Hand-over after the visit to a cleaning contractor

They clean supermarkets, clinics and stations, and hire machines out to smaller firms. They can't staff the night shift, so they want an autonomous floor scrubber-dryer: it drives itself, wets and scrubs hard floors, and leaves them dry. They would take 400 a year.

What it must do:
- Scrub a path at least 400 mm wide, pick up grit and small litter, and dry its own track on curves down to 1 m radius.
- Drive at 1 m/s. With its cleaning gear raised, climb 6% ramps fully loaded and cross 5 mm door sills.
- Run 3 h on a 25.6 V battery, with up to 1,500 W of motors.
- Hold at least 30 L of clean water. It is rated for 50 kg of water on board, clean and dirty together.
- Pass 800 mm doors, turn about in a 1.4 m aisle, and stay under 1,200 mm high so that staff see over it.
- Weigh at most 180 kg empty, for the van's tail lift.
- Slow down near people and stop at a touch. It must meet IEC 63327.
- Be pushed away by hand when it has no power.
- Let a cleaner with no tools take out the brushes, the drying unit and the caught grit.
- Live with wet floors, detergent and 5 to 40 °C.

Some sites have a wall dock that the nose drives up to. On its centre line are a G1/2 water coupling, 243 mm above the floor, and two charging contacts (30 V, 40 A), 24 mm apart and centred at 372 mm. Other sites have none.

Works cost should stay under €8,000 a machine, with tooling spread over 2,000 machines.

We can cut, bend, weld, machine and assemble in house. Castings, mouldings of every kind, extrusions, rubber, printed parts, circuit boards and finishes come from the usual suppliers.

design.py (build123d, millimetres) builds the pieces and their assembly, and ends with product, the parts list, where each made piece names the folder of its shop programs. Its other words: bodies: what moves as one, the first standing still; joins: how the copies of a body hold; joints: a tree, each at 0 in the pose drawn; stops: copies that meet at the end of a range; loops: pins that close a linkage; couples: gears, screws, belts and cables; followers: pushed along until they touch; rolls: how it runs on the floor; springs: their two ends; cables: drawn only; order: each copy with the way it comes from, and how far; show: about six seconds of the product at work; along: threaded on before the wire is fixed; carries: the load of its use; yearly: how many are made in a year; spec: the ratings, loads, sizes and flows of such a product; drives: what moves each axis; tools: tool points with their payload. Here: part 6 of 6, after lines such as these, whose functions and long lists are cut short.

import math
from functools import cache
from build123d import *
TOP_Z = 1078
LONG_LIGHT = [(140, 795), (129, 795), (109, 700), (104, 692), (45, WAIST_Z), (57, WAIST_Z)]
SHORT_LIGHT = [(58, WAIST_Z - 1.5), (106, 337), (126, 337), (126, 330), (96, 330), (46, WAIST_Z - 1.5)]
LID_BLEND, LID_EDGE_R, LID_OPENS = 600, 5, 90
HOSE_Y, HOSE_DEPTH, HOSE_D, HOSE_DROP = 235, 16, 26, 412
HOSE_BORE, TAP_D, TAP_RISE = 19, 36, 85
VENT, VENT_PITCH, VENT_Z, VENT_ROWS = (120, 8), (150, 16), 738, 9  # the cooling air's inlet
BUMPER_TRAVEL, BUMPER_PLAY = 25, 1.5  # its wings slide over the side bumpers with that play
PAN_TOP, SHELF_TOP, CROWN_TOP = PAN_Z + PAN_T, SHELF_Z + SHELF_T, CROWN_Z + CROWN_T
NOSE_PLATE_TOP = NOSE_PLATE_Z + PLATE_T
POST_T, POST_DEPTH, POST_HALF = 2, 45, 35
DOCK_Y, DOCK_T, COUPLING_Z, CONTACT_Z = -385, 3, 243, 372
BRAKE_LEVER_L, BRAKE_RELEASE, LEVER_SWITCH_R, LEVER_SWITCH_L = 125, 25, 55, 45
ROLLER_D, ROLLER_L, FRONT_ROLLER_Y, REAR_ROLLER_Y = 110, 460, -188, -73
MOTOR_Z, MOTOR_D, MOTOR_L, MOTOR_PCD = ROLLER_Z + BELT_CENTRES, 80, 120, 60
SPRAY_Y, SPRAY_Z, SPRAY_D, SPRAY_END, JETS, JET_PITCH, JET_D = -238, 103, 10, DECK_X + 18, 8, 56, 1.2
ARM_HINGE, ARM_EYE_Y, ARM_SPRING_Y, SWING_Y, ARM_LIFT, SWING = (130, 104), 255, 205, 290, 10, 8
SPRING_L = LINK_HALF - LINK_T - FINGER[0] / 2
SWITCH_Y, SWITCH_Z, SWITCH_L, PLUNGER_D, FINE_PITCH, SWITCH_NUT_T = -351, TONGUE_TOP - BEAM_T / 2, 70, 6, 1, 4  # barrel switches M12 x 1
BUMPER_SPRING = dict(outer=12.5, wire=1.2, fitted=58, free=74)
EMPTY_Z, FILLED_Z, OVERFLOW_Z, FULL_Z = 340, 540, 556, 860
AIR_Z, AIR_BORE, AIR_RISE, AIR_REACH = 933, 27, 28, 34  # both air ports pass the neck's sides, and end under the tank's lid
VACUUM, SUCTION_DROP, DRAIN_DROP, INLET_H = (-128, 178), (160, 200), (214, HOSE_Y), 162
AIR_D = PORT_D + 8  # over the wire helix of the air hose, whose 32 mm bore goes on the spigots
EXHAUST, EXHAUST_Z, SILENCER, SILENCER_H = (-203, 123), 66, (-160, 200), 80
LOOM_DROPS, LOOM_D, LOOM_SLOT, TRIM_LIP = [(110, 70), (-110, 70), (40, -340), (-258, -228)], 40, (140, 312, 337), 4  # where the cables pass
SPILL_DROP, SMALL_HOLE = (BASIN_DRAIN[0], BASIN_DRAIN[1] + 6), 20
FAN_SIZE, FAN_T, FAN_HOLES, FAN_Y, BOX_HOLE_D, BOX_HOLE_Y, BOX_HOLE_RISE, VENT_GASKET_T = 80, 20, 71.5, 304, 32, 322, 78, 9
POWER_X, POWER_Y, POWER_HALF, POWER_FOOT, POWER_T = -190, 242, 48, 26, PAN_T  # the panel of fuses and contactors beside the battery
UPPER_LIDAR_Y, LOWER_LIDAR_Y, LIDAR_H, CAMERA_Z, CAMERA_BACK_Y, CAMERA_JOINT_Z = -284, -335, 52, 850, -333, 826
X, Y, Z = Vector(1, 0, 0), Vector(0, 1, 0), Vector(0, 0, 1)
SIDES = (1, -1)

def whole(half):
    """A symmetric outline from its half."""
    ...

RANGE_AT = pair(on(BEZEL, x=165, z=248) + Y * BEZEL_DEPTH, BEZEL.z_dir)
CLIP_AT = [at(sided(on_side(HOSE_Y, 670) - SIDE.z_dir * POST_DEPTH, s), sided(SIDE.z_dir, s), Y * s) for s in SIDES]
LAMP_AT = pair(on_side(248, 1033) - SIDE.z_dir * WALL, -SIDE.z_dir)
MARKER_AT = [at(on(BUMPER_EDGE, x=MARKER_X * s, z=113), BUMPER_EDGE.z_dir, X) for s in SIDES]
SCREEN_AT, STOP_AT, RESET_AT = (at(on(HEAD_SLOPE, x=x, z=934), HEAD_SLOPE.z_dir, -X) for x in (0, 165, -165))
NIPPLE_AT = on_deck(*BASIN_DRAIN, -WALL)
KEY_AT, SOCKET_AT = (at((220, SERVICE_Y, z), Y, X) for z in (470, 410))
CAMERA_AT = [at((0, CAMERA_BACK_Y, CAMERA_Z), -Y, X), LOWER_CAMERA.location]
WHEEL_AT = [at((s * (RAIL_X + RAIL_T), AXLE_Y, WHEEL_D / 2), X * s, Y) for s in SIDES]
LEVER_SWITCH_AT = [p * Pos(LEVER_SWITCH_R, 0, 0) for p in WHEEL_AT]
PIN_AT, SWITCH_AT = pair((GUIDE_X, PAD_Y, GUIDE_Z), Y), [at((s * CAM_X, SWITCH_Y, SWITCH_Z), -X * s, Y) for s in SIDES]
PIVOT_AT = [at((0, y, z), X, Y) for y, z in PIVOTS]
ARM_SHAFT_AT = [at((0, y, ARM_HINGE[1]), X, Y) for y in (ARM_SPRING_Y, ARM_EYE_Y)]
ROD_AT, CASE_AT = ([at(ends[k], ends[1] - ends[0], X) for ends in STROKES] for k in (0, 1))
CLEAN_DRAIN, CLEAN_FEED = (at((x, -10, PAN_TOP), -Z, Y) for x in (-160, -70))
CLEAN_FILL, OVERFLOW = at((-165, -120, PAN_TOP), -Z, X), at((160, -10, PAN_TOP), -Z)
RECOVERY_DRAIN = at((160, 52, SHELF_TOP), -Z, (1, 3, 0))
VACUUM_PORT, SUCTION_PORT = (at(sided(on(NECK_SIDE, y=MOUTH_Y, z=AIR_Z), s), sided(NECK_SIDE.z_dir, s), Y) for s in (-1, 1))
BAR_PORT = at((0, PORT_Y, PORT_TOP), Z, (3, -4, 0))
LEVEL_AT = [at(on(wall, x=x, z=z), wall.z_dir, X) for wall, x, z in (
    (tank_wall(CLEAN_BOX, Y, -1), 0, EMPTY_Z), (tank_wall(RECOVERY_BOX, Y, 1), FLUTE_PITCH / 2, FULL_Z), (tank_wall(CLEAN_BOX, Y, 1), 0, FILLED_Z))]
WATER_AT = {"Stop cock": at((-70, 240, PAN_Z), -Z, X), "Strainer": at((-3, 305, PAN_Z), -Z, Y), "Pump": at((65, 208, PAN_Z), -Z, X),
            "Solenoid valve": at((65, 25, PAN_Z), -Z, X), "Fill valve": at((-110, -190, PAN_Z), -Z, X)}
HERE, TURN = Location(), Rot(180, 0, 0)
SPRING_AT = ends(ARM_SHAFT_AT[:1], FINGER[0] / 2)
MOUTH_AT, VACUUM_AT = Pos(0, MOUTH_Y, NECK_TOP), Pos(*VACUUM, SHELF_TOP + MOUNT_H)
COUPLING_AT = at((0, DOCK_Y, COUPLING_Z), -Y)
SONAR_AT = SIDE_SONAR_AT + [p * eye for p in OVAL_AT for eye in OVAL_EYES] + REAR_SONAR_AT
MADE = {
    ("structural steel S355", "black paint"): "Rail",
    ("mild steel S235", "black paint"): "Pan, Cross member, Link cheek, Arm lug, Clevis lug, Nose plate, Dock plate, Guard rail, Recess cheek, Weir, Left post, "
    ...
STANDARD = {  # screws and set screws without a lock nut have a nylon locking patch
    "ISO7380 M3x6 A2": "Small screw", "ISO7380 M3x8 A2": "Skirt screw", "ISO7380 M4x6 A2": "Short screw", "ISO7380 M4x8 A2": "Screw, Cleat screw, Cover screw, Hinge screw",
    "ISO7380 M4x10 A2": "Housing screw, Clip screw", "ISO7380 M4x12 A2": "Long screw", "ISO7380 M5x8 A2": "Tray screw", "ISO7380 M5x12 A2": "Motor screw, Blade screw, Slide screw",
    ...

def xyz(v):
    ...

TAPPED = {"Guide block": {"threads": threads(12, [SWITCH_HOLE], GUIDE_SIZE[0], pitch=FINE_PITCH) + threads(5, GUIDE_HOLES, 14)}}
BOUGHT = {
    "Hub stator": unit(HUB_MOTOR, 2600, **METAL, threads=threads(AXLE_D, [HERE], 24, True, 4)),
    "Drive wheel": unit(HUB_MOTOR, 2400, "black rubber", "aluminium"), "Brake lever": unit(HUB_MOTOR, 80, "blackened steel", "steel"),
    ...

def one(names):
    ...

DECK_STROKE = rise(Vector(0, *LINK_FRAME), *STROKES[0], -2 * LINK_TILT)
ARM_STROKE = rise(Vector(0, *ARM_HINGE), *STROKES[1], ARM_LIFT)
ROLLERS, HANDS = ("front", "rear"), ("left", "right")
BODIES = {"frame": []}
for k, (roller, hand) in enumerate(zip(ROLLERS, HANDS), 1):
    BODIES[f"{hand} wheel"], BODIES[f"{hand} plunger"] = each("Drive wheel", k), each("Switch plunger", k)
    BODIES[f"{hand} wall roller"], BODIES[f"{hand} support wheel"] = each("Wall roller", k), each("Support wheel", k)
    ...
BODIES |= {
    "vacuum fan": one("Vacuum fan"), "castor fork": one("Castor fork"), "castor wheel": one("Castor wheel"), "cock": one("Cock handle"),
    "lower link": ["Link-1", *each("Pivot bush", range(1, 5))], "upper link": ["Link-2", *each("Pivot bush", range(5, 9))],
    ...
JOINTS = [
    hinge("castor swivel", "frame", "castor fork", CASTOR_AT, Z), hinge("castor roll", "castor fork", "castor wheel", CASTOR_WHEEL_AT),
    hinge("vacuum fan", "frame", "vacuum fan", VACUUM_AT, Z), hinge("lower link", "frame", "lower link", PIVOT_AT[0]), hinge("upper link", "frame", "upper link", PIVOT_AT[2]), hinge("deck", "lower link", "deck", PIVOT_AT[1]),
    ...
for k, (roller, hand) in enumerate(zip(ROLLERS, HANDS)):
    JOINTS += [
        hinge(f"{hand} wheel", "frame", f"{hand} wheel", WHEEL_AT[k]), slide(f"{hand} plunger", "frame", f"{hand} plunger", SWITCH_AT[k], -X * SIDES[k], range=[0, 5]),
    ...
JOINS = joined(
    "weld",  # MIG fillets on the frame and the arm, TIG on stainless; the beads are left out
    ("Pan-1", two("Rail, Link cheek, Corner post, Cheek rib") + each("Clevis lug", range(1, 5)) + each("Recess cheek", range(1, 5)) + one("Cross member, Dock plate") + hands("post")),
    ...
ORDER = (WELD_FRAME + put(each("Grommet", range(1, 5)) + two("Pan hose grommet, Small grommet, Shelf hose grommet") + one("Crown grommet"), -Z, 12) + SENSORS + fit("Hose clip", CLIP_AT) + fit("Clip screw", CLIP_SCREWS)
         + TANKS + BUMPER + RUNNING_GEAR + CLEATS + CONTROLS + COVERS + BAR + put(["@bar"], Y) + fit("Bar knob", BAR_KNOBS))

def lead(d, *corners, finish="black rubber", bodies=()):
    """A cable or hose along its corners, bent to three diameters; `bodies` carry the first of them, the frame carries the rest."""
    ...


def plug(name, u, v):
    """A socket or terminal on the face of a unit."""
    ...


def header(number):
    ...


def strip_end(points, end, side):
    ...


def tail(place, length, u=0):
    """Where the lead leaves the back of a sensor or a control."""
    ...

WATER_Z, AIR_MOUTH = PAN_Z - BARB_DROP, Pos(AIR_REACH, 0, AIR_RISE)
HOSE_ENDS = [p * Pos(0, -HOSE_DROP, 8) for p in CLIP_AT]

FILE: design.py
# Each hose ends at its fitting's mouth, without the barb and the stainless band clamp that hold it there
HOSES = [
    lead(AIR_D, BAR_PORT * Pos(27, 0, 28), (*SUCTION_DROP, 145), (*SUCTION_DROP, AIR_Z), SUCTION_PORT * AIR_MOUTH, bodies=["squeegee"]),
    lead(AIR_D, VACUUM_PORT * AIR_MOUTH, (*VACUUM, AIR_Z), VACUUM_AT * Pos(0, 0, INLET_H)),
    lead(AIR_D, (*EXHAUST, VACUUM_AT.position.Z + EXHAUST_Z), (*EXHAUST, 590), (*SILENCER, 415), (*SILENCER, PAN_TOP + SILENCER_H)),
    lead(25, RECOVERY_DRAIN * Pos(24, 0, 24), (*DRAIN_DROP, SHELF_TOP - 24), (*DRAIN_DROP, 252), HOSE_ENDS[0]),
    lead(25, CLEAN_DRAIN * Pos(24, 0, 24), (-160, HOSE_Y, 256), HOSE_ENDS[1]),
    lead(25, OVERFLOW * Pos(0, 0, 15), (160, -10, 244), (160, 75, 180), (160, 75, 100)),
    lead(10, NIPPLE_AT * Pos(0, 0, -22), (*SPILL_DROP, 897), (*SPILL_DROP, 790), (*LOOM_DROPS[3], 690), (*LOOM_DROPS[3], 230)),
    *(lead(10, *corners, finish="clear") for corners in (  # braided: dock, fill valve, tank; tank, cock, strainer, pump, valve
        [COUPLING_AT * Pos(0, 0, -30), (0, -323, COUPLING_Z), (-110, -323, WATER_Z), (-110, -218, WATER_Z)], [(-110, -162, WATER_Z), (-110, -120, 276), CLEAN_FILL * Pos(20, 0, 18)],
        [CLEAN_FEED * Pos(20, 0, 18), (-70, 216, WATER_Z)], [(-70, 264, WATER_Z), (-70, 305, WATER_Z), (-35, 305, WATER_Z)],
        [(29, 305, WATER_Z), (65, 305, WATER_Z), (65, 268, WATER_Z)], [(65, 148, WATER_Z), (65, 53, WATER_Z)])),
    lead(10, (SPRAY_END, SPRAY_Y, SPRAY_Z), (288, SPRAY_Y, SPRAY_Z), (288, -205, 160), (280, -45, 230), (65, -45, 255), (65, -3, WATER_Z), bodies=["deck"] * 3),
]
# The leads are tied to the frame every 150 mm; ties and plugs are left out
RED = "#c0281e plastic"
WIRES = [
    # power: single cores of 35 mm2 (11 across), 16 mm2 (8), 10 mm2 (6) and 2.5 mm2 (4)
    lead(11, (-40, 265, 581), (-160, 265, 581), finish=RED),  # battery plus, to the main fuse
    *(lead(11, (POWER_X, 257, z), (POWER_X, 257, z - 15), finish=RED) for z in (560, 495, 430)),  # on through both contactors to the fuse block
    lead(11, (-40, 308, 581), (-162, 308, 581), (-162, 308, 370), plug("Fuse block", -28, -15)),  # battery minus
    lead(8, plug("Fuse block", -10, 15), (-180, 326, 400), (-180, 326, 579), (-100, 326, 579), (-100, 326, 640), plug("Wheel driver", -10, -40), finish=RED),  # wheel driver plus
    lead(8, plug("Fuse block", 0, -15), (-190, 326, 370), (-190, 326, 588), (-120, 326, 588), (-120, 326, 640), plug("Wheel driver", 10, -40)),  # wheel driver minus
    lead(8, plug("Fuse block", 10, 15), (-200, 338, 400), (-200, 338, 579), (-68, 331, 579), (-68, 331, 640), (60, 331, 640), plug("Brush driver", -10, -40), finish=RED),  # brush driver plus
    lead(8, plug("Fuse block", 20, -15), (-210, 338, 370), (-210, 338, 588), (-78, 331, 588), (-78, 331, 650), (40, 331, 650), plug("Brush driver", 10, -40)),  # brush driver minus
    lead(3, plug("Second contactor", 15, 18), (-205, 298, 473), (-230, 298, 479), plug("Precharge relay", -8, 8), finish=RED),  # precharge: to its fuse and relay
    lead(3, plug("Precharge relay", -8, -8), (-246, 290, 479), (-246, 290, 331), (-200, 290, 331), plug("Precharge resistor", 10, -4), finish=RED),  # on through the resistor
    lead(3, plug("Second contactor", 15, -18), (-205, 297, 437), (-231, 297, 437), (-231, 297, 339), (-210, 297, 339), plug("Precharge resistor", 20, 4), finish=RED),
    lead(6, tail(SOCKET_AT, 42, -5), (215, 275, 410), (195, 275, 350), plug("Charge isolator", -10, -12), finish=RED),  # socket
    lead(6, tail(SOCKET_AT, 42, 5), (225, 275, 410), (205, 275, 350), plug("Charge isolator", 0, -12)),
    *(lead(6, (u, DOCK_Y + 8, CONTACT_Z), (u, -325 - u, CONTACT_Z), (212, -321 - u, CONTACT_Z), (256 + u, -292 - u, CONTACT_Z), (256 + u, 287 + u, CONTACT_Z), (214, 287 + u, CONTACT_Z),
           plug("Charge isolator", 9, u), finish=finish) for u, finish in ((-4, RED), (4, "black rubber"))),  # dock contacts
    *(lead(6, plug("Charge isolator", -27, v), (178, 287 + v, 581), (40, 287 + v, 581), finish=finish) for v, finish in ((-4, RED), (4, "black rubber"))),  # the battery's charge port
    lead(4, plug("Fuse holder", -15, 0), (-175, 295, 578), (-175, 295, 606), (215, 295, 606), (215, 295, 470), tail(KEY_AT, 42, -5), finish=RED),  # control fuse to the key
    lead(4, tail(KEY_AT, 42, 5), (225, 297, 470), (258, 297, 470), (258, 316, 656), (180, 324, 656), (180, 324, 780), plug("Converter", -12, -20), finish=RED),  # control rail
    lead(4, plug("Fuse block", -18, -24), (-172, 318, 361), (-172, 318, 600), (125, 318, 600), (125, 318, 780), (160, 318, 780), plug("Converter", 8, -20)),  # control minus
    lead(5, plug("Converter", 8, 20), (160, 340, 820), (70, 340, 820), plug("Computer", -10, 40)),  # 12 V, two cores
    lead(5, plug("Converter", -12, 0), (180, 340, 800), (-50, 340, 795), (-50, 340, 830), header(1)),  # board supply, two cores
    # motors
    lead(7, WHEEL_AT[0] * Pos(0, 2.5, -28), (100, 150, 102.5), (100, 150, 215), (100, 70, 215), (100, 70, 578), (-60, 70, 578), (-60, 200, 578), (-60, 240, 594), (-60, 323, 594), (-60, 323, 640),
         plug("Wheel driver", -50, -40)),  # left wheel
    lead(7, WHEEL_AT[1] * Pos(0, -2.5, -28), (-110, 150, 102.5), (-110, 150, 260), (-110, 80, 260), (-110, 80, 594), (-80, 323, 594), (-80, 323, 640), plug("Wheel driver", -30, -40)),  # right wheel
    lead(7, (130, FRONT_ROLLER_Y + MOTOR_D / 2, MOTOR_Z), (130, -75, MOTOR_Z), (130, -10, 155), (110, 70, 205), (110, 70, 594), (90, 330, 594), (90, 330, 640), plug("Brush driver", -40, -40),
         bodies=["deck"] * 3),  # front roller
    lead(7, (-130, REAR_ROLLER_Y + MOTOR_D / 2, MOTOR_Z), (-130, -28, MOTOR_Z), (-130, 55, 149.4), (-110, 70, 215), (-110, 70, 604), (10, 100, 604), (10, 322, 596), (10, 322, 640),
         plug("Brush driver", 40, -40), bodies=["deck"] * 3),  # rear roller
    lead(6, VACUUM_AT * Pos(46, 0, 35), (-20, 180, 680), (-20, 180, 860), (-20, 320, 860), (20, 320, 860), (20, 320, 720), plug("Brush driver", 30, 40)),  # vacuum motor
    lead(5, CASE_AT[0] * Pos(-57, 0, -30), (-84, 20, 255), (-100, 70, 255), (-100, 70, 612), (-48, 318, 612), (-48, 318, 750), header(8), bodies=["deck actuator"]),  # deck actuator
    lead(5, CASE_AT[1] * Pos(-57, 0, -30), (-84, 202, 247), (-84, 130, 240), (-102, 78, 240), (-102, 78, 616), (-70, 318, 616), (-70, 318, 750), header(9),
         bodies=["squeegee actuator"]),  # squeegee actuator
    lead(4, WATER_AT["Pump"] * Pos(26, 0, 34), (120, 208, 262), (120, 70, 262), (120, 70, 612), (120, 225, 612), (-90, 225, 612), (-90, 320, 612), (-90, 320, 750), header(10)),  # pump
    lead(4, WATER_AT["Solenoid valve"] * Pos(16, 0, 56), (112, 25, 240), (112, 60, 240), (112, 60, 617), (112, 215, 617), (-110, 215, 617), (-110, 320, 617), (-110, 320, 750), header(11)),  # valve
    lead(4, WATER_AT["Fill valve"] * Pos(0, -16, 56), (-110, -155, 240), (-92, -120, 245), (-92, 20, 245), (-118, 62, 245), (-118, 62, 612), (-130, 332, 612), (-130, 332, 780), (-176, 332, 780),
         header(15)),  # fill valve
    lead(3, header(16), (-176, 322, 806), (-215, 322, 810), (-215, 322, VENT_Z + FAN_SIZE / 2)),  # right fan
    lead(3, header(16) * Pos(-4, 0, 0), (-172, 314, 806), (210, 316, 808), (210, 316, VENT_Z + FAN_SIZE / 2)),  # left fan
    # stop circuit, two channels in each lead, and CAN
    lead(4, plug("Safety relay", 15, 42), (150, 328, 732), (118, 328, 732), (118, 328, 860), (118, 230, 860), (165, 230, 860), (165, 230, 891), tail(STOP_AT, 42)),  # stop button
    lead(3, plug("Safety relay", 5, 42), (160, 333, 732), (108, 333, 732), (108, 333, 856), (108, 280, 856), (-165, 280, 856), (-165, 230, 856), (-165, 230, 891), tail(RESET_AT, 42)),  # reset
    lead(4, header(4), (-110, 336, 830), (-110, 336, 772), (170, 336, 772), (170, 336, 732), plug("Safety relay", -5, 42)),  # the relay's supply, and its output to the board
    lead(4, header(5), (-130, 342, 830), (-130, 342, 766), (180, 342, 766), (180, 342, 732), plug("Safety relay", -15, 42)),  # the board's call for drive power
    lead(3, header(12), (-130, 326, 750), (-130, 326, 700), (150, 326, 700), plug("Safety relay", 15, 10)),  # the relay's report of a bump
    lead(4, plug("Safety relay", 15, -20), (150, 332, 670), (115, 332, 670), (115, 332, 606), (-222, 315, 606), (-222, 315, 530), (-190, 315, 530), plug("Contactor", 0, 10)),  # first coil and mirror contact
    lead(4, plug("Safety relay", 15, -10), (150, 332, 680), (109, 332, 680), (109, 332, 611), (-228, 320, 611), (-228, 315, 465), (-190, 315, 465), plug("Second contactor", 0, 10)),  # second coil and mirror contact
    lead(3, plug("Safety relay", 15, 0), (150, 332, 690), (104, 332, 690), (104, 332, 616), (-233, 324, 616), (-233, 300, 495), plug("Precharge relay", 8, 5)),  # the precharge relay's coil
    lead(4, plug("Safety relay", 15, 22), (150, 338, 712), (-150, 338, 720), plug("Wheel driver", 40, 40)),  # torque off, quick stop and forward inhibit; back comes the driver's call for the brakes
    lead(3, plug("Safety relay", -5, -42), (170, 320, 648), (133, 320, 648), (133, 320, 606), (126, 80, 606), (104, 80, 560), (104, 80, 205), (93, 150, 205), (93, 150, 95), WHEEL_AT[0] * Pos(0, -5, -28)),  # left brake
    lead(3, plug("Safety relay", -15, -42), (180, 316, 648), (129, 316, 648), (129, 316, 600), (129, 250, 600), (-120, 250, 600), (-120, 76, 600), (-120, 76, 205), (-102, 150, 205), (-102, 150, 95),
         WHEEL_AT[1] * Pos(0, 5, -28)),  # right brake
    lead(3, plug("Safety relay", 5, -32), (160, 332, 658), (126, 332, 658), (126, 332, 617), (126, 80, 617), (115, 80, 560), (115, 80, 228), (124, 203, 228), (124, 203, 100),
         tail(LEVER_SWITCH_AT[0], LEVER_SWITCH_L, -2)),  # the brake levers' switches
    lead(3, tail(LEVER_SWITCH_AT[0], LEVER_SWITCH_L, 2), (119, 207, 100), (119, 207, 146), (119, 110, 146), (-124, 110, 146), (-124, 205, 146), (-124, 205, 100), tail(LEVER_SWITCH_AT[1], LEVER_SWITCH_L)),  # in series
    lead(4, plug("Safety relay", 5, -42), (160, 326, 648), (132, 326, 648), (132, 326, 612), (132, 60, 612), (104, 60, 560), (104, 60, 284), (95, -300, 280), (95, -300, 124), (68, SWITCH_Y + 2, 124),
         (68, SWITCH_Y + 2, SWITCH_Z), SWITCH_AT[0] * Pos(2, 0, SWITCH_L)),  # bumper switches
    lead(3, SWITCH_AT[0] * Pos(-3, 0, SWITCH_L), *whole([(68, SWITCH_Y - 3, SWITCH_Z), (68, SWITCH_Y - 3, 122), (58, -378, 118)]), SWITCH_AT[1] * Pos(-3, 0, SWITCH_L)),  # in series
    lead(4, plug("Computer", 50, -40), (10, 330, 750), (10, 330, 780), (-90, 330, 780), (-90, 330, 830), header(3)),  # CAN
    lead(4, plug("Computer", 30, -40), (30, 330, 750), (30, 330, 720), (60, 330, 720), plug("Brush driver", -10, 40)),  # CAN
    lead(4, plug("Brush driver", 10, 40), (40, 340, 730), (-90, 340, 730), plug("Wheel driver", -10, 40)),  # CAN
    # sensors and screen
    lead(5, plug("Computer", 50, 40), (10, 326, 830), (217, 324, 824), (217, -250, 824), (0, -250, 840), (0, -284, 840), (0, UPPER_LIDAR_Y, CROWN_TOP)),  # upper lidar
    lead(5, plug("Computer", -40, -40), (100, 326, 750), (100, 324, 664), (222, 322, 664), (222, -310, 664), (220, -310, 310), (40, -310, 310), (40, -350, 310), (40, -350, 128), (40, -272, 128), (0, -272, 120),
         (0, LOWER_LIDAR_Y + 30, NOSE_PLATE_TOP + 13)),  # lower lidar
    lead(4, plug("Computer", 30, 40), (30, 323, 830), (217, 317, 818), (217, -240, 818), (40, -240, 830), (40, -240, 860), (40, -290, 860), CAMERA_AT[0] * Pos(39, 0, 0) * TURN),  # upper camera
    lead(4, plug("Computer", 10, 40), (50, 322, 824), (217, 322, 813), (217, -240, 813), (-40, -240, 820), (-40, -340, 820), CAMERA_AT[1] * Pos(-39, 0, 0) * TURN),  # lower camera
    lead(5, plug("Computer", -40, 40), (100, 326, 830), (100, 326, 862), (0, 240, 862), (0, 240, 900), tail(SCREEN_AT, 12)),  # screen
    lead(4, header(13), (-150, 320, 750), (-150, 320, 786), (-30, 320, 786), (-30, 320, 862), (-30, 180, 862), (50, 180, FULL_Z + 7), LEVEL_AT[1] * Pos(0, -5, 10)),  # level sensors
    lead(4, LEVEL_AT[1] * Pos(0, 5, 10), (50, 125, FULL_Z - 4), (50, 125, 830), (-250, 110, 830), (-260, 110, 585), (-260, 75, 585), (-130, 75, 545), (0, 75, 545), LEVEL_AT[2] * Pos(0, -5, 10)),  # clean tank filled
    lead(4, LEVEL_AT[2] * Pos(0, 5, 10), (0, 62, 535), (0, 62, EMPTY_Z), LEVEL_AT[0] * Pos(0, 0, 10)),  # clean tank empty
    lead(3, header(14), (-170, 322, 750), (-170, 322, 660), (-234, 322, 660), (-234, -180, 660), (-280, -180, 650), (-280, -180, 340), tail(SONAR_AT[1], 14, -3)),  # sensor bus
    lead(3, tail(SONAR_AT[1], 14, 3), (-280, -180, 330), (-280, -180, 310), (-240, -180, 310), (-240, -310, 310), (-170, -310, 310), (-170, -310, 340), tail(SONAR_AT[5], 14, 3)),  # right pod
    lead(3, tail(SONAR_AT[5], 14, -3), tail(SONAR_AT[5], 14, -3) * Pos(0, 0, 12), tail(SONAR_AT[4], 14, -3) * Pos(0, 0, 12), tail(SONAR_AT[4], 14, -3)),  # right pod
    lead(3, tail(SONAR_AT[4], 14, 3), (-150, -370, 346), (-162, -352, 340), (-162, -352, 290), (-150, -280, 290), (-150, -280, 250), tail(RANGE_AT[1], 24, 3)),  # right recess
    lead(3, tail(RANGE_AT[1], 24, -3), (-140, -270, 250), (-140, -270, 290), (-140, -250, 290), (140, -250, 290), (140, -270, 290), (140, -270, 250), tail(RANGE_AT[0], 24, 3)),  # left recess
    lead(3, tail(RANGE_AT[0], 24, -3), (150, -280, 250), (150, -280, 290), (162, -352, 290), (162, -352, 320), (135, -355, 340), tail(SONAR_AT[2], 14, -3)),  # left pod
    lead(3, tail(SONAR_AT[2], 14, 3), tail(SONAR_AT[2], 14, 3) * Pos(0, 0, 12), tail(SONAR_AT[3], 14, 3) * Pos(0, 0, 12), tail(SONAR_AT[3], 14, 3)),  # left pod
    lead(3, tail(SONAR_AT[3], 14, -3), (160, -350, 340), (160, -320, 340), (160, -320, 320), (230, -320, 320), (230, -300, 320), (250, -300, 320), (250, -180, 320), (280, -180, 320), tail(SONAR_AT[0], 14, 3)),  # left side
    lead(3, tail(SONAR_AT[0], 14, -3), (266, -182, 335), (266, 322, 345), (235, 322, 345), tail(SONAR_AT[6], 14)),  # rear left
    lead(3, tail(SONAR_AT[1], 14), (-266, -182, 335), (-266, 322, 345), (-235, 322, 345), tail(SONAR_AT[7], 14)),  # rear right
    # lights
    lead(3, header(2), (-70, 320, 830), (-70, 320, 860), (-70, 220, 860), (-70, 220, 1030), (-70, 250, 1030), LAMP_AT[1] * Pos(4, 0, 8)),  # corner lamps
    lead(3, LAMP_AT[1] * Pos(-4, 0, 8), (-200, 250, 1020), (200, 250, 1020), LAMP_AT[0] * Pos(0, 0, 8)),  # left corner
    lead(3, header(6), (-150, 328, 830), (-150, 328, 810), (221, 328, 810), (221, -240, 808), (130, -240, 810), (130, -240, 780), strip_end(LONG_LIGHT, 0, 1)),  # left strips
    lead(3, strip_end(LONG_LIGHT, 1, 1), (60, -370, 430), (60, -370, 390), strip_end(SHORT_LIGHT, 0, 1)),  # short strip
    lead(3, tail(MARKER_AT[0], 8), (128, -405, 115), (110, -370, 125), (90, -320, 120), (90, -300, 120), (90, -300, 290), (90, -390, 290), (90, -390, 340), strip_end(SHORT_LIGHT, 1, 1), bodies=["bumper"] * 2),  # left marker
    lead(3, header(7), (-170, 322, 830), (-217, 322, 818), (-217, -284, 818), (-130, -284, 818), (-130, -284, 780), strip_end(LONG_LIGHT, 0, -1)),  # right strips
    lead(3, strip_end(LONG_LIGHT, 1, -1), (-60, -370, 430), (-60, -370, 390), strip_end(SHORT_LIGHT, 0, -1)),  # short strip
    lead(3, tail(MARKER_AT[1], 8), (-128, -405, 115), (-110, -370, 125), (-90, -320, 120), (-90, -300, 120), (-90, -300, 290), (-90, -390, 290), (-90, -390, 340), strip_end(SHORT_LIGHT, 1, -1), bodies=["bumper"] * 2),  # right marker
]
# Rails, all from the battery, 25.6 V 150 A; each returns by a lead of its own to the fuse block's minus bar.
# Drive rail, 62 A rated and 117 A at the peak: 150 A fuse, two 150 A contactors in series, 35 mm2. The safety relay has an output for each coil: it closes the first contactor and
#   the precharge relay, which lies with a 5 A fuse and 10 ohm (2.6 A) across the second; after 0.5 s it closes the second, and opens the precharge relay.
#   Each driver has a 70 A fuse and two leads of 16 mm2: the wheel driver for both hub motors with their encoders (30 A each at the peak),
#   the brush driver for both roller motors (20 A each) and the vacuum motor (17 A). The wheel driver ramps at 0.5 m/s2.
# Control rail, 9 A, by the 10 A fuse and the key: the converter gives 12 V 8 A to the computer, which feeds and reads both lidars, both cameras and the screen, each by its own cable.
#   The same rail feeds the controller board at J1 (25.6 V 6.5 A), which makes its own 12 V 3 A and 3.3 V:
#   J8, J9 actuators and their counters; J10 pump; J11 spray valve; J15 fill valve, shut when the clean tank's upper sensor is wet; J2, J6, J7 lights; J16 fans;
#   J13 the three level sensors; J14 sonars and range sensors, in a chain; J3 CAN to the computer and the drivers; J4, J5, J12 safety relay.
#   Plugs of one series and pin count have one pin-out, so no lead fits a header of another voltage. A TVS array guards the sensor bus at J14.
#   The pump stops when the recovery tank's sensor is wet, 20 mm under the float cage's windows, or when the vacuum motor's current shows that the ball has shut.
# Stop circuit: each switch opens both channels of an input of the safety relay, which acts without the processor. Each brake coil, 24 V 0.4 A, hangs on an output of that relay.
#   Stop button, or a brake lever left down: the relay cuts the brake coils, the wheel driver's torque, the supply of J8 to J11 and J15, both contactors and the precharge relay,
#   whose mirror contacts it watches. It stays so until both levers are up and the reset button is pressed.
#   Bumper: the wheel driver stops at once with 2 x 25 N m, and may then only back away, which resets the input; if it has not stopped in 0.15 s, the relay acts as for the button.
#   The lidars slow the robot to 0.2 m/s near an obstacle: 3 mm to trip, 6 mm in 30 ms and 8 mm to brake 205 kg are 17 of the bumper's 25 mm.
# Charging, 30 V 40 A, 10 mm2: the 60 A socket and the dock's contacts each feed the battery's fused charge port through a diode of the isolator, so neither is ever live from inside.
#   Badge and hatch are blanks, and are taken off where a dock is installed.
CABLES = HOSES + WIRES

product = {
    "name": "Autonomous floor scrubber-dryer",
    "yearly": 400,
    "pieces": {name: {"folder": name.lower().replace(" ", "_"), "material": material, "finish": finish, **TAPPED.get(name, {})} for (material, finish), names in MADE.items() for name in names.split(", ")}
    | {name: {"bought": size} for size, names in STANDARD.items() for name in names.split(", ")} | BOUGHT,
    "bodies": BODIES,
    "joins": JOINS,
    "joints": JOINTS,
    "stops": [{"joint": "squeegee swing", "at": SWING * s, "between": ["Swing finger-1", "Squeegee arm-1"]} for s in SIDES]
    + [{"joint": "bumper", "at": 0, "between": ["Guide screw-1", "Guide block-1"]}, {"joint": "bumper", "at": BUMPER_TRAVEL, "between": ["Bumper pad-1", "Guide block-1"]},
       {"joint": "lid", "at": 0, "between": ["Lid-1", "Lid buffer-1"]}, {"joint": "lid", "at": LID_OPENS, "between": ["Lid-1", "Head-1"]}],
    "loops": [{"between": bodies, "at": xyz(place), "axis": xyz(X)} for bodies, place in (
        (["upper link", "deck"], PIVOT_AT[3]), (["deck rod", "deck"], PIVOT_AT[1]), (["squeegee rod", "squeegee arm"], ARM_SHAFT_AT[1]))],
    "couples": [{"follows": f"{roller} rotor", "drive": f"{roller} roller", "between": [f"Small pulley-{k}", f"Large pulley-{k}"], "belt": f"Timing belt-{k}"} for k, roller in enumerate(ROLLERS, 1)],
    "followers": [{"joint": f"{hand} plunger", "between": [f"Switch plunger-{k}", f"Bumper tongue-{k}"], "toward": -1} for k, hand in enumerate(HANDS, 1)],
    "springs": [{"copy": f"Centring spring-{k}", "from": ["squeegee", xyz(p)], "to": ["squeegee arm", xyz(p * Pos(0, 0, SPRING_L))]} for k, p in enumerate(SPRING_AT, 1)]
    + [{"copy": f"Bumper spring-{k}", "from": ["bumper", xyz(p)], "to": ["frame", xyz(p * Pos(0, 0, BUMPER_SPRING["fitted"]))]} for k, p in enumerate(PIN_AT, 1)],
    "drives": [{"joint": f"{hand} wheel", "by": [f"Hub stator-{k}", f"Drive wheel-{k}"], "rated": 10, "peak": 25, "speed": 690, "brake": True} for k, hand in enumerate(HANDS, 1)]
    + [{"joint": f"{roller} roller", "by": [f"Brush motor-{k}", f"Brush motor rotor-{k}"], "rated": 2.3, "peak": 4.5, "speed": 6000} for k, roller in enumerate(ROLLERS, 1)]
    + [{"joint": f"{part} lift", "by": [f"Actuator case-{k}", f"Actuator rod-{k}"], "rated": 750, "peak": 750, "speed": 10, "brake": True} for k, part in enumerate(("deck", "squeegee"), 1)]
    + [{"joint": "vacuum fan", "by": one("Vacuum motor, Vacuum fan"), "rated": 0.18, "peak": 0.4, "speed": 96000}],
    "tools": [{"on": "Recovery tank-1", "at": [0, -100, SHELF_TOP], "payload_kg": 50}],
    "rolls": {"along": [0, -1, 0], "wheels": [["left wheel", "Drive wheel-1"], ["right wheel", "Drive wheel-2"], ["castor roll", "Castor wheel-1"],
                                              ["left support wheel", "Support wheel-1"], ["right support wheel", "Support wheel-2"]]},
    "carries": [{"on": ["Clean tank-1"], "newtons": 440}, {"on": ["Recovery tank-1"], "newtons": 330}],
    "cables": CABLES,
    "order": ORDER,
    "show": [
        {"move": {"lid": 60}, "seconds": 0.8}, {"move": {"lid": 0, "deck lift": DECK_STROKE, "squeegee lift": ARM_STROKE}, "seconds": 1},
        {"move": {"deck lift": 0, "squeegee lift": 0}, "seconds": 1}, {"light": True, "seconds": 0.2},
        {"move": {"roll": 500, "front roller": 1440, "rear roller": -1440, "vacuum fan": 3600, "squeegee swing": 6}, "seconds": 1.6, "steady": True},
        {"move": {"roll": 1000, "front roller": 2880, "rear roller": -2880, "vacuum fan": 7200, "squeegee swing": 0}, "seconds": 1.6, "steady": True},
    ],
    # The watts are all motors at their rating; scrubbing takes about 850 (vacuum 400, rollers 260, wheels 110, controls 80), and 3 h of that 83% of the battery.
    "spec": {"size": [700, None, TOP_Z], "grams": 140000, "volts": 25.6, "watts": 1500, "run_hours": 3, "mates": [["Dock coupling-1", "G1/2"]], "flows": [
        {"of": "water", "bar": 0.1, "in": xyz(CLEAN_FILL * Pos(18, 0, 18)), "out": xyz(CLEAN_FEED * Pos(18, 0, 18)), "bore": 6},
        {"of": "water", "bar": 0.1, "in": xyz(HOSE_ENDS[0] * Pos(0, 0, 2)), "out": xyz(CLIP_AT[0] * Pos(0, TAP_RISE + 23, POST_DEPTH - HOSE_DEPTH)),
         "open": {"left tap": 90}, "shut": {"left tap": 0}, "bore": 16},
        {"of": "air", "bar": 0.16, "in": xyz(SUCTION_PORT * AIR_MOUTH * Pos(-2, 0, 0)), "out": xyz(VACUUM_PORT * AIR_MOUTH * Pos(-2, 0, 0)), "bore": 20}]},
}
